Hello,

We rent garden and orchard machines from about sixty depots. Customers keep asking for something that cuts steep banks and orchard rows while they stand clear of it. Please design us a radio-controlled tracked lawn mower. We would take 400 a year and pay up to 5,500 euros each.

It should cut 550 mm wide, at any height from 30 to 130 mm, set from the transmitter. It should drive at 4 km/h with 1,500 W for travel, and work on banks of up to 35 degrees, in rain and wet grass. Hirers are rough: they push it into trees (allow 1,600 N on the front) and turn it against kerbs (500 N sideways at the front of a track). We run a machine 600 hours a year and keep it four years.

Our trailer bays take 1,100 mm by 1,050 mm, and orchard wires hang at 600 mm. The ramps are two boards, each 250 mm wide, with 500 mm clear between them. Please stay within 150 kg.

All depots stock one engine, so use that: 224 cc, vertical shaft, petrol, 12.5 N m at 3,000 rpm. It mounts on three M8 threads on a 203 mm circle, and its shaft is 25 mm with an 8 mm key. Our chargers are 24 V. We have the hand transmitters already, 2.4 GHz with eight channels.

Our insurer wants blade tips no faster than 95 m/s. The machine must stop driving and cutting by itself when someone hits a stop button or the radio is lost.

I understand that you have a general machine shop and the usual outside suppliers: foundries, forges, plastics and rubber moulders, sheet metal and tube shops, gear cutters, platers and electronics assemblers.

Regards,
Fleet purchasing

# The design

## What a 35-degree bank asks

At 150 kg the bank pulls back with 150 × 9.81 × sin 35° = 844 N. I add a tenth of the load on the ground, 121 N, for rolling, which makes 965 N. A ten-tooth sprocket at 59 mm track pitch has a radius of 10 × 59 / 2π = 93.9 mm, so each sprocket needs 45 N m.

Standing still, it can't tip sideways. With tracks at 780 mm centres, the mass centre would have to stand 390 / tan 35° = 557 mm high, above the top of the machine.

## Travel power without a heavy battery

The engine is given, so the question is how its power reaches the tracks. Batteries alone lose: both motors at rated load take 63 A at 28 V, and an hour of that is 1,764 Wh, or 46 kg of lead-acid blocks at 38 Wh/kg. Hydrostatic drives need pumps, hoses and servo valves, which the price won't bear.

I choose a 28 V, 2 kW generator belted to the engine, two 750 W brushless motors, and two 12 V, 12 Ah lead-acid blocks that start the engine and smooth the peaks. Pulleys of 112 and 80 mm turn the generator at 4,200 rpm.

## From 3,000 rpm to walking pace

Walking pace is 113 rpm at the sprocket, so the ratio is 26.4. A worm at about 70 % efficiency would give 2.4 × 26.4 × 0.7 = 44 N m, which is short of 45. Two spur stages, 12:68 and 12:56, give about 59 N m, or 628 N a track. A 4 N m spring brake on each motor holds 4 × 26.4 = 106 N m at the sprocket without power; 166 kg on the bank asks 44 N m.

The gears are case-hardened 16MnCr5. The gearbox's hardest-worked bearing is the layshaft's outer 6001: about 1,070 N at rated load gives some 3,400 hours, against the 2,400 asked.

Peak torque pulls 118 / 0.0939 = 1,257 N, and I design for 1,500 N. The sprocket's middle is 57.5 mm outside the outer 6205 bearing, so the 25 mm shaft of 42CrMo4 sees 86 N m of bending with 118 N m of torque, or 87 MPa together, and 92 MPa where it narrows to 24 mm.

At 800 cases a year, gravity die casting in A356 pays. It asks for 2 degrees of draft, and for milling only at seats, joints and holes.

## Tracks that fit the ramps

The ramp boards lie 250 to 500 mm from the centre plane. Tracks 140 mm wide at 780 mm centres run from 320 to 460 mm. With 662 mm between the end wheels they press 1,472 / (2 × 662 × 140) = 0.008 MPa on wet ground.

Rear and middle rollers are pairs of spun steel dishes that straddle the guide horns; the front idler is a 12 mm disc that runs between them. There is no suspension, which saves money and mass. An M12 jack slides the idler 48 mm along a slot.

## Carrying the tracks outside the frame

Each track's middle is 82 mm outside its side plate. A folded beam and an inner plate make a channel, open below, round the wheels, and ribs carry the offset up the side plate. The rails are 60 × 40 × 2.5 mm hollow section. Everything else in the frame is mostly 4 mm sheet, laser cut, folded and welded: at 400 a year that needs no press tools, which serves the price. The frame is of S355, and its folded sheets of S355MC, which takes tight bends; under a kerb's knock S235 would have only 4 % left to its yield.

A tree at the middle of the bumper bends the front member between the rails: 1,600 × 536 / 4 = 214 N m on 1,700 mm³, or 126 MPa.

## The engine rides with the blades

With the engine on the frame, a belt would have to follow 100 mm of height change; on 227 mm centres that is 24 degrees out of line. So engine, generator and blades sit together on the deck, with the blade hub directly on the crankshaft. Four ribs on the 3 mm deck frame the engine.

The moving unit weighs about 48 kg, an estimate. Four arms, 188 mm long, carry it as a parallelogram, so it stays level. They swing to both sides of level, which keeps the deck's fore-and-aft shift to 19 mm and its lip behind the bumper's front face.

Two 2,000 N actuators push the front levers. The worst place is the lowest cut, where the 471 N weight acts at 169 mm and the actuators at 56 mm: 1,421 N together, or 711 N each. Their screws lock themselves. A cross tube ties the levers, so one actuator can't run ahead.

## Blades that give way to stones

A rigid bar passes every stone's blow to the crankshaft. Two short blades of hardened 42CrMo4 swing on bushes instead. Each weighs about 0.17 kg and pulls outward with 0.17 × 0.21 × 314² = 3.5 kN, or 40 MPa on its 22 mm bush.

Fourteen separate rubber flaps close the deck's ends. At 5,600 a year they are worth a mould.

## Stopping, and the leads that must move

The stop button feeds the contactor's coil, the actuators and the starter's solenoid. Pressing it drops the motors' supply, sets their brakes and earths the magneto. The control board does the same when the radio is lost, and must be armed again.

Batteries, breakers, controller and receiver stand in a steel box at the rear, behind the motors rather than on top of them, which keeps the machine low. A spun steel cowl, 94 mm across, is welded over the grille in each side and leaves the fan's screws within reach; the aerial stands clear above the left one. Leads leave by three split glands, and those to actuators and lamps follow the rails. Those to the deck hang in loops that its travel draws out. Lamps and actuators have plugs under the motor cover.

## Order of assembly, and what a depot can reach

1. Weld and coat the frame, then bolt in the wheels and gearmotors.
2. Fit actuators, levers and tie rods.
3. Raise the deck with its flaps and generator, and screw it to its four pins.
4. Fit engine, belt, guard and blades, then the tracks.
5. Fit box, cover, lamps, hood and bumper.

Four screws free the motor cover, though the throttle's cable still ties it to the engine, and one thumb screw opens the box. Each blade comes off with one bolt.

## Check against the brief

- **Cut 550 mm:** met, 275 mm radius.
- **Height 30 to 130 mm:** met, 20 to 150 mm, driven from the transmitter. At the very lowest setting the deck's walls are only 6 mm off the ground.
- **4 km/h and 1,500 W:** met, 113 rpm × 0.59 m and 2 × 750 W.
- **35-degree banks:** the pull is met, 1,257 N rated against 965 N. Grip, tipping over the tail on a climb, and the engine's oil supply at that angle are to be tested.
- **Size:** met, 961 × 930 × 545 mm over screw heads and stop button, against 1,100 × 1,050 mm and wires at 600 mm.
- **Ramps and engine:** met. The tracks' 320 to 460 mm lie within the boards' 250 to 500 mm, but the deck reaches 35 mm over each board and has to be raised for loading. Deck and hub take the three M8 threads on 203 mm and the 25 mm shaft with its 8 mm key.
- **24 V chargers:** the voltage is met, but there is no charging socket; the charger clips to the battery terminals under the lid.
- **Transmitter:** band and channels are met; pairing is to be tested.
- **150 kg:** missed. The pieces add up to about 166 kg; the bank then asks 1,067 N, still within the rated pull. A question for the buyer: can the depots handle that and a blade brake besides, or must 16 kg and more come out of the machine?
- **Tree, 1,600 N:** to be tested. Bending alone gives 126 MPa in the front member, but the push falls below its flange and twists it as well. The test must also load the bumper's ends, which stand about 150 mm beyond that member.
- **Kerb, 500 N:** to be tested. Together with peak track pull I estimate 225 MPa in the frame, close to S235's yield. The frame's S355 and S355MC give 355 / 225 = 1.6 against yield; its welds gain nothing from that, so their life under repeated knocks has to be worked out.
- **2,400 hours:** met for the gearbox bearings; gears, wheel bearings, motors, generator, belt, tracks and bushes are to be tested.
- **Blade tips:** met, 86 m/s at 3,000 rpm against 95. The limit lies at 3,299 rpm, so the governor's no-load speed has to be measured.
- **Automatic stop:** missed. Driving stops by itself and the engine dies, but nothing holds the blades back, so they coast. A spring brake on the blade hub, held off only while the contactor's coil is live, must stop them; its torque has to be worked out, and its room, as only 20 mm of the hub is free below the belt guard.
- **Rain:** to be tested. Open grilles would let rain into the box, so each has a cowl that opens only downwards. Its mouth spans 90 degrees, and on a 35-degree climb the higher edge is still 10 degrees below level. The box mustn't be hosed there all the same. The mouth has about two thirds of the grille's area, so the fan's cooling behind it needs a test. Generator, motors and actuators still need a protection class in their specifications.
- **Price:** not costed; that has to be done against the 5,500 euros before release. Folded sheet, lead-acid blocks, no suspension and no hydraulics serve it.

Other trade-offs: at full traction the blades get at most 2.2 kW of the engine's 3.9 kW, less what generator and belt lose. The idler has only 8 mm of forward travel left for wear; if the tracks stretch further in their test, the slot must be lengthened. A stalled actuator bends its 8 mm lever pin to about 520 MPa, against 640 MPa yield. Nothing senses obstacles.

## Coasting blades and 16 kg too many

The model that follows doesn't have the blade brake yet, and that holds up its release; the mass waits for the buyer's answer.

design.py (build123d, millimetres) builds the pieces and their assembly, and ends with product, the parts list, where each made piece names the folder of its shop programs. Its other words: bodies: what moves as one, the first standing still; joins: how the copies of a body hold; joints: a tree, each at 0 in the pose drawn; loops: pins that close a linkage; couples: gears, screws, belts and cables; rolls: how it runs on the floor; cables: drawn only; order: each copy with the way it comes from, and how far; show: about six seconds of the product at work; along: threaded on before the wire is fixed; yearly: how many are made in a year; spec: the ratings, loads, sizes and flows of such a product; drives: what moves each axis; tolerances: datums, sizes and fits that matter, by piece. Part 1 of 4:

FILE: design.py
"""Radio-controlled tracked mower: a 224 cc engine cuts 550 mm wide, two 750 W gearmotors drive the tracks, two actuators lift the deck."""
import math

from build123d import *

# x is forward, y to the left, z up. Sizes in y are half widths. The folded pieces of frame and bodywork share the machine's origin.
SIDES = RIGHT, LEFT = -1, 1
THIN, DECK_T, PLATE, FLAT, DISC = 2, 3, 4, 6, 12  # stock thicknesses; every bend has an inside radius of one thickness
CLEAR = {3: 3.4, 4: 4.5, 5: 5.5, 6: 6.6, 8: 9, 10: 11, 12: 13, 20: 21}  # clearance holes, by thread
PITCH = {3: 0.5, 4: 0.7, 5: 0.8, 6: 1, 8: 1.25, 10: 1.5, 12: 1.75, 16: 2, 20: 2.5}
LEAD, SEAT_PRESS = 0.5, 0.02  # lead-in chamfer; a seat that grips a bearing's outer ring is so much smaller, N7
EDGE_BREAK = 0.3  # on the cut edges of sheet that a hand meets; the flat blanks are brushed to it

# Track
TRACK_Y, TRACK_W, TRACK_LINKS, TRACK_PITCH = 390, 140, 34, 59
TRACK_T, CARCASS_T, EDGE_T, CORD = 24, 14, 8, 8  # from the inner face to the tread, the ground between the lugs, the edge and the steel cords
CORE_H, CORE_L, POCKET_DEPTH = 5, 22, 11
GUIDE_IN, GUIDE_OUT, GUIDE_H = 9, 28, 24

# Wheels
ROLLER_R, IDLER_R = 65, 78
ROLLER_XS, IDLER_X = (-324, 6), 338
ROLLER_Z, IDLER_Z = TRACK_T + ROLLER_R, TRACK_T + CORE_H + IDLER_R
DISH_T, DISH_IN, DISH_DEPTH, DISH_CORNER = 3, 31, 16, 4
HUB_D, HUB_NECK, HUB_L, HUB_BORE = 60, 56, 84, 41
DISH_HOLE, AXLE_D, AXLE_L = HUB_NECK + 0.3, 20, 140
WHEEL_BEARING = (25, 47, 12)  # 6005-2RS
HUB_SEAT_L = WHEEL_BEARING[2] + 0.1  # the second bearing is pressed by both rings until it meets the centre spacer, so that the axle nut doesn't load the balls
SPACER_SLIP = 0.04  # the spacers still slide into the bearings when they are plated
SPACER_D, SPACER_BORE, CENTRE_BORE, SPACER_PILOT = 31, 20.5, 26, 4  # the outer spacers carry the bearings, and reach on into the centre spacer
ROLLER_PLAY, FORK_PLAY, IDLER_PLAY = 0.4, 0.5, 0.2  # on each side, for fitting; the axle nut springs the walls in by as much

# Sprocket
SPROCKET_X, SPROCKET_Z, SPROCKET_TEETH = -228, 279, 10
SPROCKET_WRAP = SPROCKET_TEETH * TRACK_PITCH / math.tau - CORD  # radius of the track's inner face
SPROCKET_TIP, TOOTH_ROOT_W, TOOTH_TIP_W = 95.5, 20, 11
FLANGE_D, FLANGE_T, FLANGE_PCD, SPIGOT_D, SPIGOT_L, NECK_D, NECK_L = 90, 8, 68, 44, 20, 42, 16

# Frame
SIDE_Y, RAIL_Z, RAIL_REAR, SIDE_LOW = 308, 347, -156, 150
RAIL_W, RAIL_H, RAIL_WALL, RAIL_CORNER = 40, 60, 2.5, 4  # hollow section, EN 10219
SIDE_IN, RAIL_Y, RAIL_LOW = SIDE_Y - PLATE, SIDE_Y - RAIL_W, RAIL_Z - RAIL_H
FRONT_X, FRONT_W, FRONT_LOW = 451, 40, 283
SHELF_REAR, SHELF_LOW = -375, 245
BEAM_W, BEAM_TOP, BEAM_LOW, BEAM_REAR, BEAM_WEB_REAR, BEAM_NOSE = 112, 164, 58, -348, -307, 384
BEAM_GAP = BEAM_W - 2 * PLATE
NOTCH_X, NOTCH_W, NOTCH_LOW, NOTCH_DEEP = 171, 42, 108, 74
SLOT_BACK, SLOT_AHEAD, IDLER_CUT = 40, 8, 113  # the slot of the idler's axle, from where it stands; the cut in the beam's top for its disc
GUSSET_X, RIB_XS, SNIPE = 110, (-294, -160), 7  # ribs tie each track beam to the rail and to both sides of the gearbox; their corners clear the seams
BULKHEAD_T, FORK_BACK, FORK_TIP, FORK_H, JACK_L = 8, 96, 24, 40, 120
BULKHEAD_X, FORK_W = NOTCH_X - NOTCH_W / 2 - BULKHEAD_T, BEAM_GAP - 2 * FORK_PLAY
BUMPER_W, BUMPER_H, BUMPER_WALL, BUMPER_Z = 20, 40, 2, 316
BUMPER_STRAIGHT, BUMPER_R, BUMPER_ANGLE, BUMPER_END = 379, 70, 80, 40
BUMPER_BOLT_YS = (-254, -208, 208, 254)
CRUSH_D, CRUSH_BORE, CRUSH_HOLE, CRUSH_L = 16, CLEAR[10], 16.5, BUMPER_W - BUMPER_WALL  # sleeves that keep the bolts from crushing the tube
HOOD_REAR, HOOD_FRONT, HOOD_TOP, HOOD_FOOT, HOOD_IN, HOOD_OUT = 400, 460, 420, 119, 163, 284
HOOD_BOLT_Y, FRONT_BOLT_X, LAMP_X, LAMP_Y, LAMP_BACK, LAMP_FACE = 87, 427, 422, 240, -37, 6

# Gearbox, in its own frame: the output axis is z, pointing outward from the side plate's inner face, and y is up
FINAL_M, FINAL_TEETH, FIRST_M, FIRST_TEETH, PINION_TEETH, SHIFT, BACKLASH = 1.5, 56, 1, 68, 12, 0.4, 0.08
LAY_Y = FINAL_M * (FINAL_TEETH + PINION_TEETH) / 2
MOTOR_Y = LAY_Y + FIRST_M * (FIRST_TEETH + PINION_TEETH) / 2
CASE_R, CASE_WALL, CASE_FLOOR, DRAFT, BLEND = 49.5, 4, 6, 2, 2
SPLIT_Z, CASE_RIM_Z, BOSS_Z, CASE_BACK = -14, -32, -56, -72
RIM_W, RIM_LOW, RIM_HIGH, PAD_HIGH, COVER_FACE = 124, -25, 110, 68, -8
LUG_X, MOUNT_YS, DOWEL_Y, TOP_SCREW_Y, LUG_TAP, DOWEL_D, DOWEL_L, DOWEL_SLOT = 53, (-15, 45), 15, 100, 8, 6, 20, 1
NOSE_D, NOSE_L, PILOT_D, PILOT_L, NOSE_BORE = 62, 48, 64, 8, 34
NOSE_BEARING, TAIL_BEARING, LAY_BEARING, SEAL = (25, 52, 15), (20, 42, 12), (12, 28, 8), (24, 40, 7)  # 6205, 6004, 6001, DIN 3760
NOSE_BEARING_Z, SEAL_Z, END_PLAY = 21, 40, 0.3
FINAL_Z, FINAL_W, FIRST_Z, FIRST_W, PINION_W = -38, 22, -53, 14, 23.5
FINAL_BORE, FIRST_BORE, PRESS = 25, 15, 0.04
RING_PRESS = 0.01  # a shaft that grips a bearing's inner ring is so much larger, k5
NOSE_SEAT, TAIL_SEAT, LAY_SEAT = [sizes[0] + RING_PRESS for sizes in (NOSE_BEARING, TAIL_BEARING, LAY_BEARING)]
OUTPUT_D, OUTPUT_TAPER, OUTPUT_COLLAR, OUTPUT_WAIST, OUTPUT_THREAD, OUTPUT_END, SPLIT_PIN_Z = SEAL[0], 0.1, 31, 24, 16, 142, 135  # the sprocket's hub sits on a 1:10 taper
SPROCKET_HUB_Z = TRACK_Y - SIDE_IN + DISC / 2 - SPIGOT_L
SPROCKET_HUB_L = SPIGOT_L + FLANGE_T + NECK_L
MOTOR_D, MOTOR_SPIGOT, MOTOR_PCD, SHIELD_L, STATOR_L, BRAKE_L = 100, 36, 65, 14, 85, 38
# Keys to DIN 6885: width, height, length, depth in the shaft, depth in the hub
FINAL_KEY, FIRST_KEY, OUTPUT_KEY, CRANK_KEY, GENERATOR_KEY = (8, 7, 20, 4, 3.3), (5, 5, 12, 3, 2.3), (8, 7, 32, 5, 2.3), (8, 7, 32, 4, 3.3), (5, 5, 16, 3, 2.3)

# Lift
LEVER_X, CRANK_X, PIVOT_Z = 346, 44, 325
PIN_R, TUBE_R, TUBE_D, TUBE_WALL, TUBE_Y = 68, 112, 20, 2, 323
ARM_L, ARM_RISE, ARM_KNEE, ARM_EYE = 188, 9, (-104, -4), 13  # the arms swing to both sides of level, so that the deck stays behind the bumper; the knee passes under the cover
LIFT_RANGE = (-35, 5.6)  # cutting height 20 to 150, between the actuators' end switches
OUTER_Y, INNER_Y = 313, 250  # inner faces of the levers
LEVER_PLAY, END_FLOAT = 0.5, 1.5  # the levers go over their sleeves with this play, which the bolts close; lever and deck float each way, for the scatter of welding
SLEEVE_D, SLEEVE_BORE, SLEEVE_L = 15.96, 12.2, OUTER_Y - INNER_Y - FLAT - LEVER_PLAY
PIVOT_BUSH, HANGER_BUSH, BUSH_FLANGE = (16, 18, 12, 24), (14, 16, 6, 22), 1  # bore, outside, length, flange
JOURNAL_D, JOURNAL_L, PIN_HEAD, PIN_HEAD_L, HANGER_HOLE = 13.95, FLAT + BUSH_FLANGE + 2 * END_FLOAT, 19, 4, 8.5  # the hanger pins
BOSS_D, BOSS_SPIGOT, BOSS_HOLE, BOSS_Y = 28, 23.8, 24, INNER_Y + FLAT + END_FLOAT + BUSH_FLANGE
BOSS_L, BOSS_COLLAR = OUTER_Y - END_FLOAT - BUSH_FLANGE - BOSS_Y, RAIL_Y - BOSS_Y
PIN_HOLE, CLEVIS_W, CLEVIS_SLOT, CLEVIS_L, ROD_D, ROD_THREAD = 8.3, 16, 32, 48, 8, 30
CRANK_PIN_L = CLEVIS_W + 0.2  # shoulders are made up to 0.25 long
TIE_Y, TIE_L = INNER_Y + FLAT / 2, LEVER_X - CRANK_X - 2 * (CLEVIS_SLOT + 2)
ACTUATOR_X, ACTUATOR_Y, ACTUATOR_Z, EYE_W, BRACKET_GAP, PIN_SPACER_L, PIN_SPACER_D, PIN_PLAY = 95, 287, 380, 20, 21, 15.7, 14, 0.15
ACTUATOR_L = math.hypot(LEVER_X - ACTUATOR_X, PIVOT_Z + PIN_R - ACTUATOR_Z)
ACTUATOR_SLOPE = math.degrees(math.atan2(PIVOT_Z + PIN_R - ACTUATOR_Z, LEVER_X - ACTUATOR_X))
ARM_REACH, ARM_UP = ARM_L * math.cos(math.radians(ARM_RISE)), ARM_L * math.sin(math.radians(ARM_RISE))
HANGER_XS, HANGER_Y, HANGER_Z = (LEVER_X - ARM_REACH, CRANK_X - ARM_REACH), INNER_Y - BUSH_FLANGE - END_FLOAT - PLATE, PIVOT_Z + ARM_UP

# Deck and cutter; heights under the deck count from its top face
DECK_Z, DECK_Y, DECK_LOW, DECK_FRONT, DECK_REAR, LIP_L, LIP_ANGLE = 208, 285, 118, 424, -330, 28, 40
BED_XS, BED_Y, BED_H, TAB_X, TAB_L = (142, -85), HANGER_Y - PLATE, 40, 18, 40  # the cross ribs carry the engine, and the long ribs tie each front hanger to the rear one; the hangers' tabs
FLAP_XS, FLAP_Z, FLAPS, FLAP_PITCH, FLAP_W, FLAP_DROP, FLAP_T, FLAP_EYE = (414, -320), 187, 7, 80.4, 77, 71, 5, 18
FLAP_ROD_L, FLAP_THREAD = 2 * DECK_Y + 22, 16
FLAP_BUSH_D, FLAP_BUSH_WALL, FLAP_BUSH_L, FLAP_BORE = 12, 1.5, 80, 11.6  # the rubber grips a bush, so that it drags neither on the rod nor on its neighbours
ENGINE_X, ENGINE_PCD, ENGINE_SPIGOT, CRANK_D, CRANK_END = 48, 203, 80, 25, -62
PULLEY_TOP, PULLEY_W, DRIVE_PD, DRIVEN_PD, BELT_C, BELT_H = -7, 20, 112, 80, 227.1, 10  # belt XPA 757
GROOVE_W, GROOVE_DEPTH, GROOVE_ANGLE, ABOVE_PITCH = 12.7, 14, 34, 2.75  # ISO 4183, section SPA, up to 118 datum diameter
GENERATOR_X, GENERATOR_D, GENERATOR_EAR, EAR_H, GENERATOR_NOSE = ENGINE_X - BELT_C, 17, 80, 10, 44
TAKE_UP, SLACKEN = 23, 15  # the generator's travel in its slots, ISO 155
BLADE_HUB_D, BLADE_HUB_L, CARRIER_PCD, CARRIER_R, CARRIER_TAP, CARRIER_DRILL = 64, 59, 46, 165, 17, 21
CARRIER_SCREWS, CARRIER_PINS, DRIVE_PIN_D, DRIVE_PIN_L = [(0, s * CARRIER_PCD / 2) for s in SIDES], [(s * CARRIER_PCD / 2, 0) for s in SIDES], 8, 20
DRIVE_PIN_HOLE = 7.98  # the pins point down, and only this grip keeps them
SWING_FLANGE, SWING_FLANGE_T, SWING_D, SWING_SPIGOT, SWING_BORE, SWING_PLAY = 36, 3, 22, 16, 12.2, 0.4  # the bush on which each blade swings
SWING_L = SWING_FLANGE_T + PLATE + SWING_PLAY
CUT_R, BLADE_W, BLADE_EDGE, BLADE_BEVEL, BLADE_LAND = 275, 50, 80, 30, 0.3
CARRIER_Z = PULLEY_TOP - BLADE_HUB_L - FLAT
GUARD_Y, GUARD_FLANGE, GUARD_LOW, GUARD_REAR, GUARD_FRONT, GUARD_BOLT_XS, GUARD_BOLT_Y = 68, 92, 162, -254, 116, (-234, -20), 81
GUARD_GAP = (-219, -146)  # its flanges leave room for the generator's bolts

# Box, lid and cover
BOX_FRONT, BOX_REAR, BOX_Y, BOX_LOW, BOX_TOP, BOX_SILL = -292, -474, 298, 307, 510, 345
LID_Y, LID_RIDGE, LID_EAVE, LID_LIP, LID_SCREW_Z = 301, -384, 443, 14, 331
GRIP, LEDGE_W, LEDGE_Z, FOAM_W, FOAM_T, SEAM = 11, 12, 504.5, 8, 5, 0.7  # the recess for fingers behind the lid's edge; the ledge and the seal under its hinged edge; the gap at the box's corners
BOX_FLOOR, BOX_WALL, LID_REAR = BOX_LOW + THIN, BOX_FRONT - THIN, BOX_REAR - THIN
LID_SLOPE = math.degrees(math.atan2(BOX_TOP - LID_EAVE, LID_RIDGE - LID_REAR))
HINGE_X, HINGE_Y, HINGE_Z, HINGE_W, HINGE_PITCH, HINGE_REACH = -287, 182, 513, 58, 32, 24
FAN_X, FAN_Z, FAN_S, FAN_T, FAN_P, FAN_FLANGE = -379, 391, 92, 25, 82.5, 4
COWL_R, COWL_DEPTH = 47, 34  # round the grille, but inside the fan's screws
STOP_X, PANEL_HOLE, METER_Y, METER_CUT, SWITCH_Y, PANEL_DOWN = -335, 22.3, -50, (30, 56), -185, 14
COVER_FRONT, COVER_REAR, COVER_Y, COVER_SIDE_REAR, COVER_NOTCH_X, COVER_NOTCH_Y = -48, -288, 302, -252, -96, 166
LOUVRES, LOUVRE_PITCH, LOUVRE_W, LOUVRE_X, LOUVRE_L, LOUVRE_ZS = 14, 13.3, 7, -65, 56, (470, 392)
COVER_TAB_X, COVER_TAB_Y, COVER_FOOT, FOOT_W = -275, 90, (-30, 292), 15.2
RIVET_HOLE, RIVET_HEAD, RIVET_HEAD_T, RIVET_L = 9, 13, 1.5, 11.2  # blind rivet nut M6, as set
FOOT_Z = RAIL_Z + RIVET_HEAD_T
THROTTLE_Y, THROTTLE_Z, THROTTLE_PITCH, THROTTLE_REACH = 243, 425, 36, 18
# Inside the box
BOX_BOLTS = [(x, y) for x in (-320, -355) for y in (55, -262)]
BATTERY, BATTERY_X, BATTERY_YS, CLAMP_XS, TRAY_H = (151, 98, 95), -383, (243, 138), (-345, -421), 20
CLAMP_Y = sum(BATTERY_YS) / 2
ROW_X, BREAKER_Y, BLOCK_Y, CONTROLLER_X, CONTROLLER_Y = -420, 42, -48, -408, -172
BREAKER_W, AUX_BREAKER_W, END_CLAMP_W = 27, 18, 6
ROW_L = 2 * BREAKER_W + AUX_BREAKER_W + 2 * END_CLAMP_W
AUX_Y = BREAKER_Y - BREAKER_W
GENERATOR_BREAKER_Y, BATTERY_BREAKER_Y = [BREAKER_Y + (AUX_BREAKER_W + s * BREAKER_W) / 2 for s in SIDES]
RAIL_PITCH, BLOCK_PITCH, CONTROLLER_PITCH = 52, 76, (90, 136)
CONTACTOR_Y, CONTACTOR_Z, CONTACTOR_PITCH = -22, 385, 62
BOARD, BOARD_PITCH, BOARD_Y, BOARD_Z, STANDOFF, SOCKET_PEG = (140, 90, 1.6), (65, 80), -165, 405, 10, 7.6
SOCKETS = {"engine": (-49, 30), "left actuator": (-31, 30), "left lamp": (-16, 30), "panel": (19, 30), "right lamp": (41, 30), "right actuator": (55, 30),
           "contactor": (-58, 0), "supply": (-48, -31), "receiver": (-15, -35), "fan": (52, -31)}
GLANDS, GLAND_D, WING_HOLE, WING_HOLE_Y, WING_HOLE_Z, WING_THROAT, AERIAL = ((-250, 476), (30, 450), (250, 476)), 32, 20, 270, 368, 13, (-318, 474)
STRAP_XS, STRAP_HOLE, LAMP_LEAD_D, LAMP_LEAD_UP = (130, 290), 6, 5, 4.5  # cable ties hold the lamps' leads on the rails
PLUG, PLUG_X, PLUG_YS = (44, 13, 16), -112, (278, 292)  # the plugs of actuator and lamp, under the cover
FLOOR_SCREWS = ([(ROW_X, BREAKER_Y + s * RAIL_PITCH / 2) for s in SIDES] + [(ROW_X, BLOCK_Y + s * BLOCK_PITCH / 2) for s in SIDES]
                + [(CONTROLLER_X + u * CONTROLLER_PITCH[0] / 2, CONTROLLER_Y + s * CONTROLLER_PITCH[1] / 2) for u in SIDES for s in SIDES])
BOARD_HOLES = [(k * BOARD_PITCH[0], s * BOARD_PITCH[1] / 2) for k in (-1, 0, 1) for s in SIDES]
BOARD_POSTS = [(BOARD_Y - u, BOARD_Z + v) for u, v in BOARD_HOLES]
CLINCH = {4: (5.4, 7.9, 2), 5: (6.4, 8.7, 2), 6: (8.7, 11, 4)}  # self-clinching nuts: hole, body, height

UP, DOWN, AHEAD, BACK = (0, 0, 1), (0, 0, -1), (1, 0, 0), (-1, 0, 0)
ON = (Align.CENTER, Align.CENTER, Align.MIN)


# ---------------------------------------------------------------- sketches and features that many pieces share
def polar(r, degrees):
    return r * math.cos(math.radians(degrees)), r * math.sin(math.radians(degrees))


def outline(*corners):
    """A face through corners (x, y), or (x, y, radius) where a corner is rounded."""
    with BuildSketch() as sketch:
        Polygon(*[c[:2] for c in corners], align=None)
        for x, y, radius in [c for c in corners if len(c) == 3]:
            fillet(sketch.vertices().sort_by_distance((x, y, 0))[0], radius)
    return sketch.sketch


def tangents(circles):
    """The straight runs of a band that goes anticlockwise round circles (x, y, radius): start, end and outward angle of each."""
    runs = []
    for (x0, y0, r0), (x1, y1, r1) in zip(circles, circles[1:] + circles[:1]):
        angle = math.degrees(math.atan2(y1 - y0, x1 - x0) - math.acos((r0 - r1) / math.hypot(x1 - x0, y1 - y0)))
        runs.append((Vector(x0, y0) + Vector(polar(r0, angle)), Vector(x1, y1) + Vector(polar(r1, angle)), angle))
    return runs


def band(*circles):
    """The face inside a band round circles (x, y, radius), given anticlockwise."""
    runs = tangents(circles)
    with BuildSketch() as sketch:
        with BuildLine():
            for (start, end, _), (following, _, _) in zip(runs, runs[1:] + runs[:1]):
                Line(start, end)
                TangentArc(end, following, tangent=end - start)
        make_face()
    return sketch.sketch


def strip(t, *middle):
    """The section of bent sheet, t thick, whose middle runs through the points."""
    points = [Vector(p) for p in middle]
    ways = [(b - a).normalized() for a, b in zip(points, points[1:])]
    faces = {1: [], -1: []}
    for point, before, after in zip(points, ways[:1] + ways, ways + ways[-1:]):
        mitre, turn = Vector(-before.Y - after.Y, before.X + after.X) / (1 + before.dot(after)), before.cross(after).Z
        for side, corners in faces.items():
            corner = point + mitre * side * t / 2
            corners.append((corner.X, corner.Y, t if turn * side > 0 else 2 * t) if abs(turn) > 1e-6 else (corner.X, corner.Y))
    return outline(*faces[1], *faces[-1][::-1])


def fold(t, start, end, first, second):
    """Adds a square bend whose outer edge, if sharp, would run from start to end; its two panels leave along first and second."""
    with BuildSketch(Plane(start, first, Vector(first).cross(Vector(second)))) as quarter:
        with Locations((2 * t, 2 * t)):
            Circle(2 * t)
            Circle(t, mode=Mode.SUBTRACT)
        Rectangle(4 * t, 4 * t, mode=Mode.INTERSECT)
    extrude(quarter.sketch, (Vector(end) - Vector(start)).length, dir=Vector(end) - Vector(start))


def break_edges(part):
    """Chamfers the outline and the windows of a piece of sheet, on both faces. Round holes lie under screws and nuts, and are drawn square"""
    touching = {}
    for face in part.faces():
        for edge in face.edges():
            touching.setdefault(edge, []).append(face)
    skin = list(part.faces().sort_by(SortBy.AREA)[-2:])
    for face in skin:  # both faces, on over the bends
        for edge in face.outer_wire().edges():
            skin += [other for other in touching[edge] if other not in skin and other.normal_at(edge @ 0.5).dot(face.normal_at(edge @ 0.5)) > 0.999]
    windows = [edge for face in skin for wire in face.inner_wires() for edge in wire.edges() if not edge.is_closed]
    wedges = []
    for edge in [edge for face in skin for edge in face.outer_wire().edges() if not set(touching[edge]) <= set(skin)]:  # the outline runs out in the corners beside the bends
        corner = edge @ 0
        a, b = [face.normal_at(corner) * EDGE_BREAK / 2 for face in touching[edge]]
        wedges.append(Solid.sweep(Face(Wire.make_polygon([corner + a + b, corner + a - 3 * b, corner - 3 * a + b])), edge, is_frenet=True))
    if windows:
        chamfer(windows, EDGE_BREAK)
    add(wedges, mode=Mode.SUBTRACT)


def lengthwise(y):
    """A sketch plane for x and z at that y; extrusions from it go towards -y."""
    return Plane.XZ.offset(-y)


def holes(d, *centres):
    with Locations(*centres):
        Circle(d / 2, mode=Mode.SUBTRACT)


def block(x0, x1, y0, y1, z0, z1, mode=Mode.ADD):
    with Locations(((x0 + x1) / 2, (y0 + y1) / 2, (z0 + z1) / 2)):
        Box(abs(x1 - x0), abs(y1 - y0), abs(z1 - z0), mode=mode)


def barrel(d, z0, z1, *centres, mode=Mode.ADD):
    """Upright cylinders from z0 to z1, on the axis or at the centres."""
    with Locations(*[(x, y, min(z0, z1)) for x, y in centres or [(0, 0)]]):
        Cylinder(d / 2, abs(z1 - z0), align=ON, mode=mode)


def bore(d, z0, z1, *centres):
    barrel(d, z0, z1, *centres, mode=Mode.SUBTRACT)


def pipe(d, start, end, mode=Mode.ADD):
    way = Vector(end) - Vector(start)
    with Locations(Plane(start, z_dir=way).location):
        Cylinder(d / 2, way.length, align=ON, mode=mode)


def turned(*profile):
    """The half section through points (diameter, z), to be revolved about z."""
    return Plane.XZ * outline(*[(d / 2, z) for d, z in profile])


def keyway(key, d, z):
    """Cuts the key's seat, with its middle at z, into the +x side of a shaft."""
    width, height, length, deep, _ = key
    with BuildSketch(Plane.YZ.offset(d / 2 - deep)) as slot:
        with Locations((0, z)):
            SlotOverall(length, width, rotation=90)
    extrude(slot.sketch, height, mode=Mode.SUBTRACT)


def broached(key, d, z0, z1):
    block(0, d / 2 + key[4], -key[0] / 2, key[0] / 2, z0, z1, Mode.SUBTRACT)


def gear(module, teeth, shift):
    """An involute outline, 20 degrees, with a tooth on +x."""
    alpha = math.radians(20)
    pitch = module * teeth / 2
    base, tip, root = pitch * math.cos(alpha), pitch + module * (1 + shift), pitch - module * (1.25 - shift)
    thick = module * (math.pi / 2 + 2 * shift * math.tan(alpha)) - BACKLASH
    roll = lambda r: math.tan(math.acos(base / r)) - math.acos(base / r)
    half = lambda r: math.degrees(thick / (2 * pitch) + roll(pitch) - roll(r))
    low, step = max(base, root + 0.35 * module), 360 / teeth
    middle, foot = (low + tip) / 2, min(half(low) + math.degrees(0.1 * module / root), 0.46 * step)
    with BuildLine() as tooth:
        for s in SIDES:
            Line(polar(root, s * foot), polar(low, s * half(low)))
            ThreePointArc(*[polar(r, s * half(r)) for r in (low, middle, tip)])
        RadiusArc(polar(tip, half(tip)), polar(tip, -half(tip)), tip)
        Line(polar(root, foot), polar(root, step - foot))
    return Face(Wire([edge.rotate(Axis.Z, k * step) for k in range(teeth) for edge in tooth.edges()]))


# ---------------------------------------------------------------- frame
def make_side_plate(brushed=True):  # drawn in x and z; its top edge is welded under the rail, flush outside
    with BuildPart() as plate:
        with BuildSketch():
            add(outline((305, RAIL_LOW), (RAIL_REAR, RAIL_LOW), (RAIL_REAR, RAIL_Z), (BOX_FRONT - 4, RAIL_Z, 6), (BOX_FRONT - 4, BOX_LOW, 4), (SHELF_REAR, BOX_LOW, 3), (SHELF_REAR, BOX_LOW - 14, 5),
                        (BEAM_WEB_REAR, SHELF_LOW - 12, 20), (BEAM_WEB_REAR, SIDE_LOW, 4), (320, SIDE_LOW, 4), (320, BEAM_TOP + 4, 6), (250, FRONT_LOW - 3, 25), (305, FRONT_LOW - 3, 4)))
            holes(PILOT_D + 0.4, (SPROCKET_X, SPROCKET_Z))
            holes(CLEAR[8], *[(SPROCKET_X + s * LUG_X, SPROCKET_Z + y) for s in SIDES for y in MOUNT_YS])
        extrude(amount=PLATE)
        if brushed:
            break_edges(plate.part)
    return plate.part


RAIL_TOP_HOLES = [(RIVET_HOLE, *COVER_FOOT), *[(STRAP_HOLE, x, ACTUATOR_Y) for x in STRAP_XS], *[(STRAP_HOLE, PLUG_X, y) for y in PLUG_YS]]  # diameter, x, half width


def make_left_rail():
    with BuildPart() as rail:
        with BuildSketch(Plane.YZ.offset(RAIL_REAR)), Locations((RAIL_Y + RAIL_W / 2, RAIL_LOW + RAIL_H / 2)):
            RectangleRounded(RAIL_W, RAIL_H, RAIL_CORNER)
            RectangleRounded(RAIL_W - 2 * RAIL_WALL, RAIL_H - 2 * RAIL_WALL, RAIL_CORNER - RAIL_WALL, mode=Mode.SUBTRACT)
        extrude(amount=FRONT_X - PLATE - RAIL_REAR)
        for x in (LEVER_X, CRANK_X):
            pipe(BOSS_HOLE, (x, RAIL_Y, PIVOT_Z), (x, SIDE_Y, PIVOT_Z), Mode.SUBTRACT)
        for d, x, y in RAIL_TOP_HOLES:
            bore(d, RAIL_Z - 2 * RAIL_WALL, RAIL_Z, (x, y))
    return rail.part


def make_right_rail():
    return mirror(make_left_rail(), Plane.XZ)


def make_rail_cap():  # closes the rail's rear end beside the side plate, and lets water out below
    wide = RAIL_W - PLATE
    with BuildPart() as cap:
        extrude(outline((0, SNIPE), (SNIPE, 0), (wide, 0, RAIL_CORNER), (wide, RAIL_H, RAIL_CORNER), (0, RAIL_H)), PLATE, dir=UP)
    return cap.part


def make_front_member(brushed=True):  # the ends of its web close the rails
    bend_z, bend_y, rear = RAIL_Z - 2 * PLATE, RAIL_Y - PLATE, FRONT_X - FRONT_W
    with BuildPart() as member:
        with BuildSketch(Plane.YZ.offset(FRONT_X - PLATE)):
            half = [(bend_y, bend_z), (bend_y, bend_z - PLATE, 1.5), (RAIL_Y, bend_z - PLATE, 1.5), (RAIL_Y, RAIL_Z), (SIDE_Y, RAIL_Z, RAIL_CORNER), (SIDE_Y, FRONT_LOW, RAIL_CORNER)]
            add(outline(*half, *[(-y, *rest) for y, *rest in half[::-1]]))
            holes(CLEAR[10], *[(y, BUMPER_Z) for y in BUMPER_BOLT_YS])
        extrude(amount=PLATE)
        fold(PLATE, (FRONT_X, -bend_y, RAIL_Z), (FRONT_X, bend_y, RAIL_Z), BACK, DOWN)
        half = [(FRONT_X - 2 * PLATE, bend_y), (FRONT_X - 3 * PLATE, bend_y), (FRONT_X - 4 * PLATE, RAIL_Y), (rear, RAIL_Y)]
        extrude(Plane.XY.offset(RAIL_Z) * outline(*half, *[(x, -y) for x, y in half[::-1]]), PLATE, dir=DOWN)
        bore(CLEAR[10], RAIL_Z - PLATE, RAIL_Z, *[(FRONT_BOLT_X, s * HOOD_BOLT_Y) for s in SIDES])
        bore(CLEAR[8], RAIL_Z - PLATE, RAIL_Z, *[(LAMP_X, s * LAMP_Y) for s in SIDES])
        if brushed:
            break_edges(member.part)
    return member.part


def make_rear_member(brushed=True):  # the shelf that carries the box
    web_x, top = BOX_FRONT - PLATE / 2, BOX_LOW - PLATE / 2
    with BuildPart() as member:
        with BuildSketch(Plane.XZ):
            add(strip(PLATE, (SHELF_REAR + 3, top), (web_x, top), (web_x, SHELF_LOW)))
        extrude(amount=SIDE_IN, both=True)
        bore(CLEAR[8], BOX_LOW - PLATE, BOX_LOW, *BOX_BOLTS)
        bore(CLEAR[6], BOX_LOW - PLATE, BOX_LOW, (CLAMP_XS[0], CLAMP_Y))
        bore(10, BOX_LOW - PLATE, BOX_LOW, *[p for p in FLOOR_SCREWS if p[0] > SHELF_REAR])
        if brushed:
            break_edges(member.part)
    return member.part


def beam_wall(top):
    """The wall of a track beam, up to that height, with its two axle holes and the idler's slot."""
    with BuildSketch() as wall:
        add(outline((BEAM_WEB_REAR, top), (BEAM_REAR, ROLLER_Z + 8, 15), (BEAM_REAR, BEAM_LOW, 15), (BEAM_NOSE, BEAM_LOW, 44), (BEAM_NOSE, top - 2, 44), (IDLER_X - 2, top - 2), (IDLER_X - 2, top)))
        holes(SPACER_BORE, *[(x, ROLLER_Z) for x in ROLLER_XS])
        with Locations((IDLER_X + (SLOT_AHEAD - SLOT_BACK) / 2, IDLER_Z)):
            SlotCenterToCenter(SLOT_BACK + SLOT_AHEAD, SPACER_BORE, mode=Mode.SUBTRACT)
    return wall.sketch


def make_right_track_beam(brushed=True):
    face_y, web_front = -TRACK_Y - BEAM_W / 2, IDLER_X - 2
    with BuildPart() as beam:
        extrude(lengthwise(face_y + PLATE) * beam_wall(BEAM_TOP - 2 * PLATE), PLATE, dir=(0, -1, 0))
        fold(PLATE, (BEAM_WEB_REAR, face_y, BEAM_TOP), (web_front, face_y, BEAM_TOP), (0, 1, 0), DOWN)
        with BuildSketch(Plane.XY.offset(BEAM_TOP - PLATE)):
            add(outline((BEAM_WEB_REAR, face_y + 2 * PLATE), (web_front, face_y + 2 * PLATE), (web_front, -SIDE_Y - 16), (web_front - 20, -SIDE_Y), (BEAM_WEB_REAR, -SIDE_Y)))
            with Locations((web_front, -TRACK_Y)):
                SlotOverall(2 * IDLER_CUT, 2 * DISC, mode=Mode.SUBTRACT)  # the idler stands through here
                RectangleRounded(2 * GUIDE_OUT, 2 * GUIDE_OUT, 8, mode=Mode.SUBTRACT)  # and the track's horns come down here
        extrude(amount=PLATE)
        with BuildSketch(lengthwise(face_y + NOTCH_DEEP)):  # the notch that lets a spanner onto the jack's nuts
            with Locations((NOTCH_X, BEAM_TOP)):
                RectangleRounded(NOTCH_W, 2 * (BEAM_TOP - NOTCH_LOW), 4)
        extrude(amount=NOTCH_DEEP, mode=Mode.SUBTRACT)
        if brushed:
            break_edges(beam.part)
    return beam.part


def make_left_track_beam(brushed=True):
    return mirror(make_right_track_beam(brushed), Plane.XZ)


def make_beam_inner_plate(brushed=True):
    with BuildPart() as plate:
        extrude(beam_wall(BEAM_TOP - PLATE), PLATE, dir=UP)
        if brushed:
            break_edges(plate.part)
    return plate.part


def make_bulkhead():  # the jack nut bears on it, at the notch's rear edge
    half, top = BEAM_GAP / 2, BEAM_TOP - PLATE - IDLER_Z
    with BuildPart() as plate:
        with BuildSketch():
            add(outline((-half, -24), (half, -24), (half, top - SNIPE), (half - SNIPE, top), (SNIPE - half, top), (-half, top - SNIPE)))
            holes(CLEAR[12], (0, 0))
        extrude(amount=BULKHEAD_T)
    return plate.part


def rib(*edge):
    """A plate that stands on a track beam, against the side plate; its free edge runs through points (depth, z)."""
    with BuildPart() as plate:
        extrude(outline((0, SNIPE), (SNIPE, 0), *[(depth, z - BEAM_TOP) for depth, z in edge], (0, edge[-1][1] - BEAM_TOP)), PLATE, dir=UP)
    return plate.part


def make_gusset():
    return rib((50, BEAM_TOP), (50, BEAM_TOP + 6), (8, 248), (8, RAIL_LOW))


def make_drive_rib():
    return rib((58, BEAM_TOP), (58, BEAM_TOP + 6), (38, 265), (6, 330))


def make_pivot_boss():  # its spigot is welded into both walls of the rail
    seat, step = PIVOT_BUSH[1], BOSS_COLLAR
    with BuildPart() as boss:
        revolve(turned((seat + 2 * LEAD, 0), (BOSS_D, 0), (BOSS_D, step), (BOSS_SPIGOT, step), (BOSS_SPIGOT, BOSS_L - LEAD), (BOSS_SPIGOT - 2 * LEAD, BOSS_L), (seat + 2 * LEAD, BOSS_L), (seat, BOSS_L - LEAD), (seat, LEAD)), Axis.Z)
    return boss.part


def make_actuator_lug():  # its pin is the origin
    foot = RAIL_Z - ACTUATOR_Z
    with BuildPart() as lug:
        with BuildSketch():
            add(outline((-13, foot), (13, foot), (13, 13, 10), (-13, 13, 10)))
            holes(PIN_HOLE, (0, 0))
        extrude(amount=PLATE)
    return lug.part


def bumper_path():
    """The left half of the bumper's centre line, from its middle: the end of the straight, of the bend, and the tip."""
    bent = Vector(-BUMPER_R, BUMPER_STRAIGHT) + Vector(polar(BUMPER_R, BUMPER_ANGLE))
    return Vector(0, BUMPER_STRAIGHT), bent, bent + Vector(polar(BUMPER_END, BUMPER_ANGLE + 90))


def make_bumper():
    left = bumper_path()
    right = [Vector(p.X, -p.Y) for p in left]
    with BuildPart() as bumper:
        with BuildLine() as path:
            Line(right[2], right[1])
            TangentArc(right[1], right[0], tangent=right[1] - right[2])
            Line(right[0], left[0])
            TangentArc(left[0], left[1], tangent=(0, 1))
            Line(left[1], left[2])
        with BuildSketch(Plane(right[2], UP, right[1] - right[2])):
            RectangleRounded(BUMPER_H, BUMPER_W, 2 * BUMPER_WALL)
            RectangleRounded(BUMPER_H - 2 * BUMPER_WALL, BUMPER_W - 2 * BUMPER_WALL, BUMPER_WALL, mode=Mode.SUBTRACT)
        sweep(path=path.wire())
        for y in BUMPER_BOLT_YS:
            pipe(CLEAR[10], (0, y, 0), (BUMPER_W, y, 0), Mode.SUBTRACT)
            pipe(CRUSH_HOLE, (0, y, 0), (-BUMPER_W, y, 0), Mode.SUBTRACT)
    return bumper.part


def make_bumper_sleeve():
    return sleeve(CRUSH_D, CRUSH_BORE, CRUSH_L)


def make_lamp_hood(brushed=True):
    low, high, bend_z = RAIL_Z + THIN / 2, HOOD_TOP - THIN / 2, HOOD_TOP - 2 * THIN
    with BuildPart() as hood:
        with BuildSketch(Plane.YZ.offset(HOOD_REAR)):
            add(strip(THIN, (-HOOD_OUT, high), (-HOOD_IN, high), (-HOOD_FOOT, low), (HOOD_FOOT, low), (HOOD_IN, high), (HOOD_OUT, high)))
        extrude(amount=HOOD_FRONT - 2 * THIN - HOOD_REAR)
        for s in SIDES:
            fold(THIN, (HOOD_FRONT, s * (HOOD_IN + 4), HOOD_TOP), (HOOD_FRONT, s * HOOD_OUT, HOOD_TOP), BACK, DOWN)
            with BuildSketch(Plane.YZ.offset(HOOD_FRONT - THIN)):
                add(outline((s * (HOOD_IN + 4), bend_z), (s * HOOD_OUT, bend_z), (s * (HOOD_OUT - 9), 384, 10), (s * (HOOD_OUT - 38), RAIL_Z, 3), (s * (HOOD_FOOT + 1), RAIL_Z, 2), (s * (HOOD_IN - 2), bend_z - 4)))
                for row in range(6):  # slats in front of the lamp
                    inner, outer = 140 + 6 * row, min(240 + 6 * row, 260)
                    with Locations((s * (inner + outer) / 2, 359 + 8.5 * row)):
                        SlotOverall(outer - inner, 5, mode=Mode.SUBTRACT)
            extrude(amount=THIN)
        bore(CLEAR[10], RAIL_Z, RAIL_Z + THIN, *[(FRONT_BOLT_X, s * HOOD_BOLT_Y) for s in SIDES])
        if brushed:
            break_edges(hood.part)
    return hood.part


def make_lamp_housing():  # stands on its foot, and shines along x
    with BuildPart() as lamp:
        with BuildSketch(Plane.YZ.offset(LAMP_BACK)):
            with Locations((0, 38)):
                RectangleRounded(80, 60, 5)
        extrude(amount=LAMP_FACE - LAMP_BACK)
        for y in range(-30, 31, 10):
            block(LAMP_BACK, LAMP_BACK + 10, y - 2.5, y + 2.5, 0, 70, Mode.SUBTRACT)  # cooling fins
        block(-11, 17, -14, 14, 0, 8)
        bore(8, 0, 16)  # M8
    return lamp.part


def make_lamp_lens():
    with BuildPart() as lens:
        with BuildSketch(Plane.YZ.offset(LAMP_FACE)):
            with Locations((0, 38)):
                RectangleRounded(76, 56, 4)
        extrude(amount=2)
        with BuildSketch(Plane.YZ.offset(LAMP_FACE + 2)):
            with Locations((0, 38)), GridLocations(18, 17, 4, 3):
                Circle(7.5)
        extrude(amount=2, taper=45)
    return lens.part


# ---------------------------------------------------------------- running gear
def track_stations():
    """The wheels that the track wraps, and a plane on its inner face at every half pitch: x along it, z outward. The first lies on the sprocket's top."""
    wheels = ((SPROCKET_X, SPROCKET_Z, SPROCKET_WRAP), (ROLLER_XS[0], ROLLER_Z, ROLLER_R), (IDLER_X, IDLER_Z, IDLER_R + CORE_H))
    runs, spans, angle = tangents(wheels), [], 90
    for (x, z, r), (start, end, leaving) in zip(wheels + wheels[:1], runs + [(None, None, 90)]):
        turn = (leaving - angle) % 360
        spans.append((math.radians(turn) * (r + CORD), lambda f, x=x, z=z, r=r, a=angle, turn=turn: (Vector(x, z) + Vector(polar(r, a + f * turn)), a + f * turn)))
        if start is not None:
            spans.append(((end - start).length, lambda f, start=start, end=end, a=leaving: (start + (end - start) * f, a)))
        angle = leaving
    stations, loop = [], sum(length for length, _ in spans)
    for k in range(2 * TRACK_LINKS):
        left = k * loop / (2 * TRACK_LINKS)
        for length, along in spans:
            if left < length:
                point, a = along(left / length)
                (nx, nz), (tx, tz) = polar(1, a), polar(1, a - 90)
                stations.append(Plane((point.X, 0, point.Y), (tx, 0, tz), (nx, 0, nz)))
                break
            left -= length
    return wheels, stations


def make_track():
    wheels, stations = track_stations()
    crown = [(-15, 18), (-10, 12), (0, 20), (10, 12), (15, 18), (6, 33), (5, 52), (8, 61), (-8, 61), (-5, 52), (-6, 33)]
    foot = [(-28, 15), (-18, 3), (0, 5), (18, 3), (28, 15), (28, 35), (24, 54), (20, 69), (-20, 69), (-24, 54), (-28, 35)]
    with BuildPart() as lug:
        loft([Pos(0, 0, 2) * outline(*foot), Pos(0, 0, TRACK_T) * outline(*crown)], ruled=True)
    with BuildPart() as core:  # a steel core with its two guide horns
        block(-CORE_L / 2, CORE_L / 2, -GUIDE_IN - 4, GUIDE_IN + 4, -CORE_H, 2)
        for s in SIDES:
            loft([Pos(0, s * (GUIDE_IN + GUIDE_OUT) / 2, 1) * outline((-14, -9.5), (14, -9.5), (14, 9.5), (-14, 9.5)),
                  Pos(0, s * (GUIDE_IN + GUIDE_OUT - 4) / 2, -GUIDE_H) * outline((-6, -4), (6, -4), (6, 4), (-6, 4))], ruled=True)
    with BuildPart() as pocket:
        block(-15, 15, 1 - GUIDE_IN, GUIDE_IN - 1, -4, POCKET_DEPTH - 0.5)
    lugs = [(p * Rot(0, 0, 180 * k) * lug.part).split(Plane.XY) for k, p in enumerate(stations)]  # they flatten on the ground
    half = [(1.2, CARCASS_T + 1.5), (2, CARCASS_T), (42, CARCASS_T), (TRACK_W / 2, EDGE_T), (TRACK_W / 2, 0)]
    with BuildPart() as track:
        with BuildSketch(Plane((0, 0, TRACK_T), (0, -1, 0), AHEAD)):
            add(outline(*half, *[(-v, w) for v, w in half[::-1]]))
        sweep(path=(Plane.XZ * band(*wheels)).wire())
        add([p * core.part for p in stations[1::2]] + lugs)
        add([p * pocket.part for p in stations[::2]], mode=Mode.SUBTRACT)
    return track.part


def make_wheel_hub():
    seat, width, end = WHEEL_BEARING[1] - SEAT_PRESS, HUB_SEAT_L, HUB_L / 2
    half = [(HUB_D, DISH_IN), (HUB_NECK, DISH_IN), (HUB_NECK, end - LEAD), (HUB_NECK - 2 * LEAD, end), (seat + 2 * LEAD, end), (seat, end - LEAD), (seat, end - width), (HUB_BORE, end - width)]
    with BuildPart() as hub:
        revolve(turned(*half, *[(d, -z) for d, z in half[::-1]]), Axis.Z)
    return hub.part


def make_roller_dish():
    inside, hole = ROLLER_R - DISH_T, DISH_HOLE / 2
    with BuildPart() as dish:
        with BuildSketch(Plane.XZ):
            add(outline((hole, 0), (ROLLER_R, 0, DISH_CORNER + DISH_T), (ROLLER_R, DISH_DEPTH), (inside, DISH_DEPTH), (inside, DISH_T, DISH_CORNER), (hole, DISH_T)))
        revolve(axis=Axis.Z)
    return dish.part


def make_idler_disc():
    with BuildPart() as disc:
        with BuildSketch():
            Circle(IDLER_R)
            holes(HUB_D + 0.4, (0, 0))
            holes(24, *[polar(54, 45 * k) for k in range(8)])
        extrude(amount=DISC)
    return disc.part


def sleeve(d, inside, length):
    with BuildPart() as tube:
        barrel(d, 0, length)
        chamfer(tube.edges().filter_by(GeomType.CIRCLE), LEAD)
        bore(inside, 0, length)
    return tube.part


CENTRE_SPACER_L, ROLLER_SPACER_L, IDLER_SPACER_L = HUB_L - 2 * WHEEL_BEARING[2], (BEAM_GAP - HUB_L) / 2 - ROLLER_PLAY, (FORK_W - HUB_L) / 2 - FLAT - IDLER_PLAY


def spacer_profile(length):
    """The outside of an axle spacer, from its pilot on; its collar begins at z = 0."""
    seat, end = WHEEL_BEARING[0] - SPACER_SLIP, -WHEEL_BEARING[2] - SPACER_PILOT
    return [(seat - 2 * LEAD, end), (seat, end + LEAD), (seat, 0), (SPACER_D, 0), (SPACER_D, length - 2 * LEAD), (SPACER_D - 4 * LEAD, length)]


def axle_spacer(length):
    profile = spacer_profile(length)
    with BuildPart() as spacer:
        revolve(turned(*profile, (SPACER_BORE, length), (SPACER_BORE, profile[0][1])), Axis.Z)
    return spacer.part


def make_centre_spacer():
    return sleeve(SPACER_D, CENTRE_BORE, CENTRE_SPACER_L)


def make_roller_spacer():
    return axle_spacer(ROLLER_SPACER_L)


def make_idler_spacer():
    return axle_spacer(IDLER_SPACER_L)


def make_idler_fork():  # the jack bolt is fast in its back
    middle, back = (FORK_W - FLAT) / 2, FLAT / 2 - FORK_BACK
    with BuildPart() as fork:
        extrude(strip(FLAT, (FORK_TIP, -middle), (back, -middle), (back, middle), (FORK_TIP, middle)), FORK_H / 2, both=True)
        pipe(SPACER_BORE, (0, -BEAM_W, 0), (0, BEAM_W, 0), Mode.SUBTRACT)
        pipe(CLEAR[12], (-FORK_BACK, 0, 0), (FLAT - FORK_BACK, 0, 0), Mode.SUBTRACT)
    return fork.part


SPROCKET_BOLTS = [polar(FLANGE_PCD / 2, 45 + 90 * k) for k in range(4)]


def make_sprocket():
    root = SPROCKET_WRAP - CORE_H
    tooth = outline((-TOOTH_ROOT_W / 2 - 1, root - 4), (TOOTH_ROOT_W / 2 + 1, root - 4), (TOOTH_TIP_W / 2, SPROCKET_TIP, 3), (-TOOTH_TIP_W / 2, SPROCKET_TIP, 3))
    with BuildPart() as sprocket:
        with BuildSketch() as face:
            Circle(root)
            with PolarLocations(0, SPROCKET_TEETH):
                add(tooth)
            fillet([v for v in face.vertices() if abs(math.hypot(v.X, v.Y) - root) < 0.01 and abs(v.Y) > 0.01], 3)
            for k in range(SPROCKET_TEETH // 2):  # windows shed the mud
                SlotArc(CenterArc((0, 0), 59, 72 * k + 36, 36), 22, mode=Mode.SUBTRACT)
            holes(SPIGOT_D + 0.3, (0, 0))
            holes(CLEAR[8], *SPROCKET_BOLTS)
        extrude(amount=DISC)
    return sprocket.part


def taper_at(depth):
    """The diameter of the output shaft's taper, so far into the sprocket's hub."""
    return OUTPUT_D - OUTPUT_TAPER * depth


def make_sprocket_hub():
    top, rim = SPROCKET_HUB_L, SPIGOT_L + FLANGE_T
    with BuildPart() as hub:
        revolve(turned((OUTPUT_D + 2 * LEAD, 0), (SPIGOT_D - 2 * LEAD, 0), (SPIGOT_D, LEAD), (SPIGOT_D, SPIGOT_L), (FLANGE_D, SPIGOT_L), (FLANGE_D, rim - LEAD), (FLANGE_D - 2 * LEAD, rim),
                       (NECK_D, rim), (NECK_D, top - LEAD), (NECK_D - 2 * LEAD, top), (taper_at(top), top), (taper_at(LEAD), LEAD)), Axis.Z)
        broached(OUTPUT_KEY, OUTPUT_D, 0, top)
        bore(8, SPIGOT_L, rim, *SPROCKET_BOLTS)  # M8
    return hub.part


# ---------------------------------------------------------------- gearbox, packed with grease and closed with flange sealant
MOUNT_LUGS = [(s * LUG_X, y) for s in SIDES for y in MOUNT_YS]
TOP_LUGS, DOWEL_LUGS = [(s * LUG_X, TOP_SCREW_Y) for s in SIDES], [(s * LUG_X, DOWEL_Y) for s in SIDES]
MOTOR_SCREWS = [(x, y + MOTOR_Y) for x, y in [polar(MOTOR_PCD / 2, 45 + 90 * k) for k in range(4)]]


def case_oval(r):
    return band((0, 0, r), (0, MOTOR_Y, r))


def case_rim(high=RIM_HIGH):
    return outline(*[(s * RIM_W / 2, y, 10) for s, y in ((-1, RIM_LOW), (1, RIM_LOW), (1, high), (-1, high))])


def level(builder, z):
    """The edges that lie at that height."""
    return builder.edges().filter_by(Plane.XY).filter_by_position(Axis.Z, z - 0.01, z + 0.01)


def gear_case_casting(stock=0):
    """The case as it leaves the die, with that much stock on the faces that are milled."""
    grow, split, floor = stock * math.tan(math.radians(DRAFT)), Plane.XY.offset(SPLIT_Z + stock), CASE_BACK + CASE_FLOOR
    with BuildPart() as room:
        extrude(split * case_oval(CASE_R - CASE_WALL + grow), floor - SPLIT_Z - stock, dir=UP, taper=DRAFT)
        fillet(room.edges().group_by(Axis.Z)[0], 3)
        for y, d in ((0, TAIL_BEARING[1] + 10), (LAY_Y, LAY_BEARING[1] + 10)):  # bearing bosses
            with BuildSketch(Plane.XY.offset(BOSS_Z + stock)):
                with Locations((0, y)):
                    Circle(d / 2 - grow)
            extrude(amount=floor - BOSS_Z - stock, taper=-DRAFT, mode=Mode.SUBTRACT)
        fillet([wire.edge() for wire in room.faces().sort_by(Axis.Z)[0].inner_wires()], BLEND)
    with BuildPart() as case:
        extrude(split * case_oval(CASE_R + grow), CASE_BACK - SPLIT_Z - 2 * stock, dir=UP, taper=DRAFT)
        extrude(Plane.XY.offset(SPLIT_Z) * case_rim(), CASE_RIM_Z - SPLIT_Z, dir=UP, taper=DRAFT)
        fillet([edge for edge in level(case, CASE_RIM_Z) if abs(edge.center().X) < CASE_R and RIM_LOW + 2 < edge.center().Y < RIM_HIGH - 2], BLEND)
        if stock:
            extrude(Plane.XY.offset(SPLIT_Z) * case_rim(), stock, dir=UP)
        add(room.part, mode=Mode.SUBTRACT)
    return case.part


def bearing_seat(bearing, mouth, way, y=0, deep=None):
    """Bores a seat from the face at z = mouth, with a lead-in, a shoulder for the outer ring and a relief for the inner."""
    d, width = bearing[1:]
    floor = mouth + way * (deep or width)
    revolve(Pos(0, y) * turned((0, mouth), (d + 2 * LEAD, mouth), (d, mouth + way * LEAD), (d, floor), (d - 6, floor), (d - 6, floor + way), (0, floor + way)), Axis((0, y, 0), UP), mode=Mode.SUBTRACT)

def make_gear_case():
    with BuildPart() as case:
        add(gear_case_casting())
        bearing_seat(TAIL_BEARING, BOSS_Z, -1, deep=TAIL_BEARING[2] + END_PLAY)
        bearing_seat(LAY_BEARING, BOSS_Z, -1, LAY_Y, LAY_BEARING[2] + END_PLAY)
        bore(MOTOR_SPIGOT, CASE_BACK, CASE_BACK + CASE_FLOOR, (0, MOTOR_Y))
        bore(CLEAR[6], CASE_BACK, CASE_BACK + CASE_FLOOR, *MOTOR_SCREWS)
        bore(LUG_TAP, CASE_RIM_Z - BLEND, SPLIT_Z, *MOUNT_LUGS)  # M8
        bore(6, CASE_RIM_Z - BLEND, SPLIT_Z, *TOP_LUGS)  # M6
        bore(DOWEL_D, CASE_RIM_Z - BLEND, SPLIT_Z, *DOWEL_LUGS)
    return case.part


def gear_cover_casting(stock=0):
    split, grow = Plane.XY.offset(SPLIT_Z), stock * math.tan(math.radians(DRAFT))
    with BuildPart() as cover:
        for shape in (case_oval(CASE_R), case_rim()):
            extrude(split * shape, COVER_FACE - SPLIT_Z, dir=UP, taper=DRAFT)
            if stock:
                extrude(split * shape, -stock, dir=UP)
        for shape in (band((0, 0, CASE_R), (0, 10, CASE_R)), case_rim(PAD_HIGH)):  # the pad that lies on the side plate
            extrude(split * shape, stock - SPLIT_Z, dir=UP, taper=DRAFT)
        with BuildSketch():
            Circle(NOSE_D / 2 + 1)
        extrude(amount=NOSE_L, taper=DRAFT)
        with BuildSketch():
            Circle(PILOT_D / 2 + stock + grow)
        extrude(amount=PILOT_L, taper=DRAFT if stock else 0)
        if stock:
            fillet(level(cover, stock).filter_by(GeomType.CIRCLE).sort_by(SortBy.LENGTH)[-1], BLEND)
    return cover.part


def make_gear_cover():
    with BuildPart() as cover:
        add(gear_cover_casting())
        bearing_seat(NOSE_BEARING, SPLIT_Z, 1, deep=NOSE_BEARING_Z + NOSE_BEARING[2] - SPLIT_Z)  # H7: the cover slides over the bearing, which is already on its shaft
        bearing_seat(LAY_BEARING, SPLIT_Z, 1, LAY_Y)
        revolve(turned((0, SEAL_Z), (SEAL[1], SEAL_Z), (SEAL[1], NOSE_L - 2 * LEAD), (SEAL[1] + 4 * LEAD, NOSE_L), (0, NOSE_L)), Axis.Z, mode=Mode.SUBTRACT)  # the seal goes in from outside
        bore(NOSE_BORE, NOSE_BEARING_Z, SEAL_Z)
        bore(CLEAR[8], SPLIT_Z, 0, *MOUNT_LUGS)
        bore(CLEAR[6], SPLIT_Z, 0, *TOP_LUGS)
        bore(DOWEL_D, SPLIT_Z, 0, DOWEL_LUGS[0])
        with BuildSketch(), Locations(DOWEL_LUGS[1]):  # the second dowel only clocks the cover
            SlotCenterToCenter(DOWEL_SLOT, DOWEL_D)
        extrude(amount=SPLIT_Z, mode=Mode.SUBTRACT)
    return cover.part


OUTPUT_SHOULDER, LAND_Z = SPROCKET_HUB_Z + SPROCKET_HUB_L - 2, NOSE_BEARING_Z + NOSE_BEARING[2]
TAPER_END = taper_at(OUTPUT_SHOULDER - SPROCKET_HUB_Z)
OUTPUT_PROFILE = [(TAIL_SEAT - 2 * LEAD, BOSS_Z - TAIL_BEARING[2]), (TAIL_SEAT, BOSS_Z - TAIL_BEARING[2] + LEAD), (TAIL_SEAT, BOSS_Z), (OUTPUT_WAIST, BOSS_Z), (OUTPUT_WAIST, FINAL_Z - 1),
                  (FINAL_BORE + PRESS, FINAL_Z), (FINAL_BORE + PRESS, FINAL_Z + FINAL_W), (OUTPUT_COLLAR, FINAL_Z + FINAL_W), (OUTPUT_COLLAR, NOSE_BEARING_Z), (NOSE_SEAT, NOSE_BEARING_Z),
                  (NOSE_SEAT, LAND_Z), (OUTPUT_D, LAND_Z + 2), (OUTPUT_D, SPROCKET_HUB_Z), (taper_at(OUTPUT_SHOULDER - SPROCKET_HUB_Z - LEAD), OUTPUT_SHOULDER - LEAD), (TAPER_END - 2 * LEAD, OUTPUT_SHOULDER),
                  (OUTPUT_THREAD - 3, OUTPUT_SHOULDER), (OUTPUT_THREAD - 3, OUTPUT_SHOULDER + 4), (OUTPUT_THREAD, OUTPUT_SHOULDER + 4), (OUTPUT_THREAD, OUTPUT_END - 1.5), (OUTPUT_THREAD - 3, OUTPUT_END)]
FINAL_KEY_Z, FIRST_KEY_Z, OUTPUT_KEY_Z = FINAL_Z + FINAL_W / 2, FIRST_Z + FIRST_W / 2, SPROCKET_HUB_Z + SPROCKET_HUB_L / 2 - 1


def make_output_shaft():
    with BuildPart() as shaft:
        revolve(turned((0, OUTPUT_PROFILE[0][1]), *OUTPUT_PROFILE, (0, OUTPUT_END)), Axis.Z)
        keyway(FINAL_KEY, FINAL_BORE, FINAL_KEY_Z)
        keyway(OUTPUT_KEY, OUTPUT_D, OUTPUT_KEY_Z)
        pipe(4, (-10, 0, SPLIT_PIN_Z), (10, 0, SPLIT_PIN_Z), Mode.SUBTRACT)
    return shaft.part


def gear_wheel(module, teeth, width, d, key):
    with BuildPart() as wheel:
        extrude(gear(module, teeth, -SHIFT), width, dir=UP)
        revolve(turned((0, 0), (d + 2 * LEAD, 0), (d, LEAD), (d, width - LEAD), (d + 2 * LEAD, width), (0, width)), Axis.Z, mode=Mode.SUBTRACT)
        broached(key, d, 0, width)
    return wheel.part


def make_output_gear():
    return gear_wheel(FINAL_M, FINAL_TEETH, FINAL_W, FINAL_BORE, FINAL_KEY)


def make_layshaft_gear():
    return gear_wheel(FIRST_M, FIRST_TEETH, FIRST_W, FIRST_BORE, FIRST_KEY)


PINION_Z = FIRST_Z + FIRST_W
LAY_TAIL = [(LAY_SEAT - 2 * LEAD, BOSS_Z - LAY_BEARING[2]), (LAY_SEAT, BOSS_Z - LAY_BEARING[2] + LEAD), (LAY_SEAT, BOSS_Z), (FIRST_BORE - 0.6, BOSS_Z), (FIRST_BORE + PRESS, BOSS_Z + 1), (FIRST_BORE + PRESS, PINION_Z)]
LAY_HEAD = [(FIRST_BORE, PINION_Z + PINION_W), (FIRST_BORE, SPLIT_Z), (LAY_SEAT, SPLIT_Z), (LAY_SEAT, SPLIT_Z + LAY_BEARING[2] - LEAD), (LAY_SEAT - 2 * LEAD, SPLIT_Z + LAY_BEARING[2])]


def make_layshaft_pinion():
    with BuildPart() as shaft:
        revolve(turned((0, LAY_TAIL[0][1]), *LAY_TAIL, (FIRST_BORE, PINION_Z), *LAY_HEAD, (0, LAY_HEAD[-1][1])), Axis.Z)
        extrude(Plane.XY.offset(PINION_Z) * gear(FINAL_M, PINION_TEETH, SHIFT), PINION_W, dir=UP)
        keyway(FIRST_KEY, FIRST_BORE, FIRST_KEY_Z)
    return shaft.part


# The drive motor's face is z = 0, and its body lies below.
def make_motor_flange():
    with BuildPart() as shield:
        barrel(MOTOR_D + 4, -SHIELD_L, 0)
        barrel(MOTOR_SPIGOT - 0.04, 0, 3)
        chamfer(shield.edges().group_by(Axis.Z)[-1], LEAD)
        bore(15.1, -SHIELD_L, 3)
        bore(6, -13, 0, *[(x, y - MOTOR_Y) for x, y in MOTOR_SCREWS])  # M6
    return shield.part


def make_motor_stator():
    with BuildPart() as stator:
        barrel(MOTOR_D, -SHIELD_L - STATOR_L, -SHIELD_L)
        bore(61, -SHIELD_L - STATOR_L, -SHIELD_L)
    return stator.part


def make_motor_brake():  # rear shield, with the Hall sensors and the spring brake under its cap
    start = -SHIELD_L - STATOR_L
    with BuildPart() as brake:
        barrel(MOTOR_D + 4, start - SHIELD_L, start)
        barrel(84, start - SHIELD_L - BRAKE_L, start - SHIELD_L)
        fillet(brake.edges().group_by(Axis.Z)[0], 5)
        barrel(8, start - SHIELD_L - 4, start - SHIELD_L, *[polar(47, 45 + 90 * k) for k in range(4)])
        bore(15.1, start - 40, start)
    return brake.part


def make_motor_rotor():
    start, tip = -SHIELD_L - STATOR_L, PINION_Z - CASE_BACK
    with BuildPart() as rotor:
        barrel(15, start - 39, tip - 17)
        barrel(60, start + 0.3, -SHIELD_L - 0.3)
        extrude(Plane.XY.offset(tip - 17) * gear(FIRST_M, PINION_TEETH, SHIFT), 17, dir=UP)
    return rotor.part
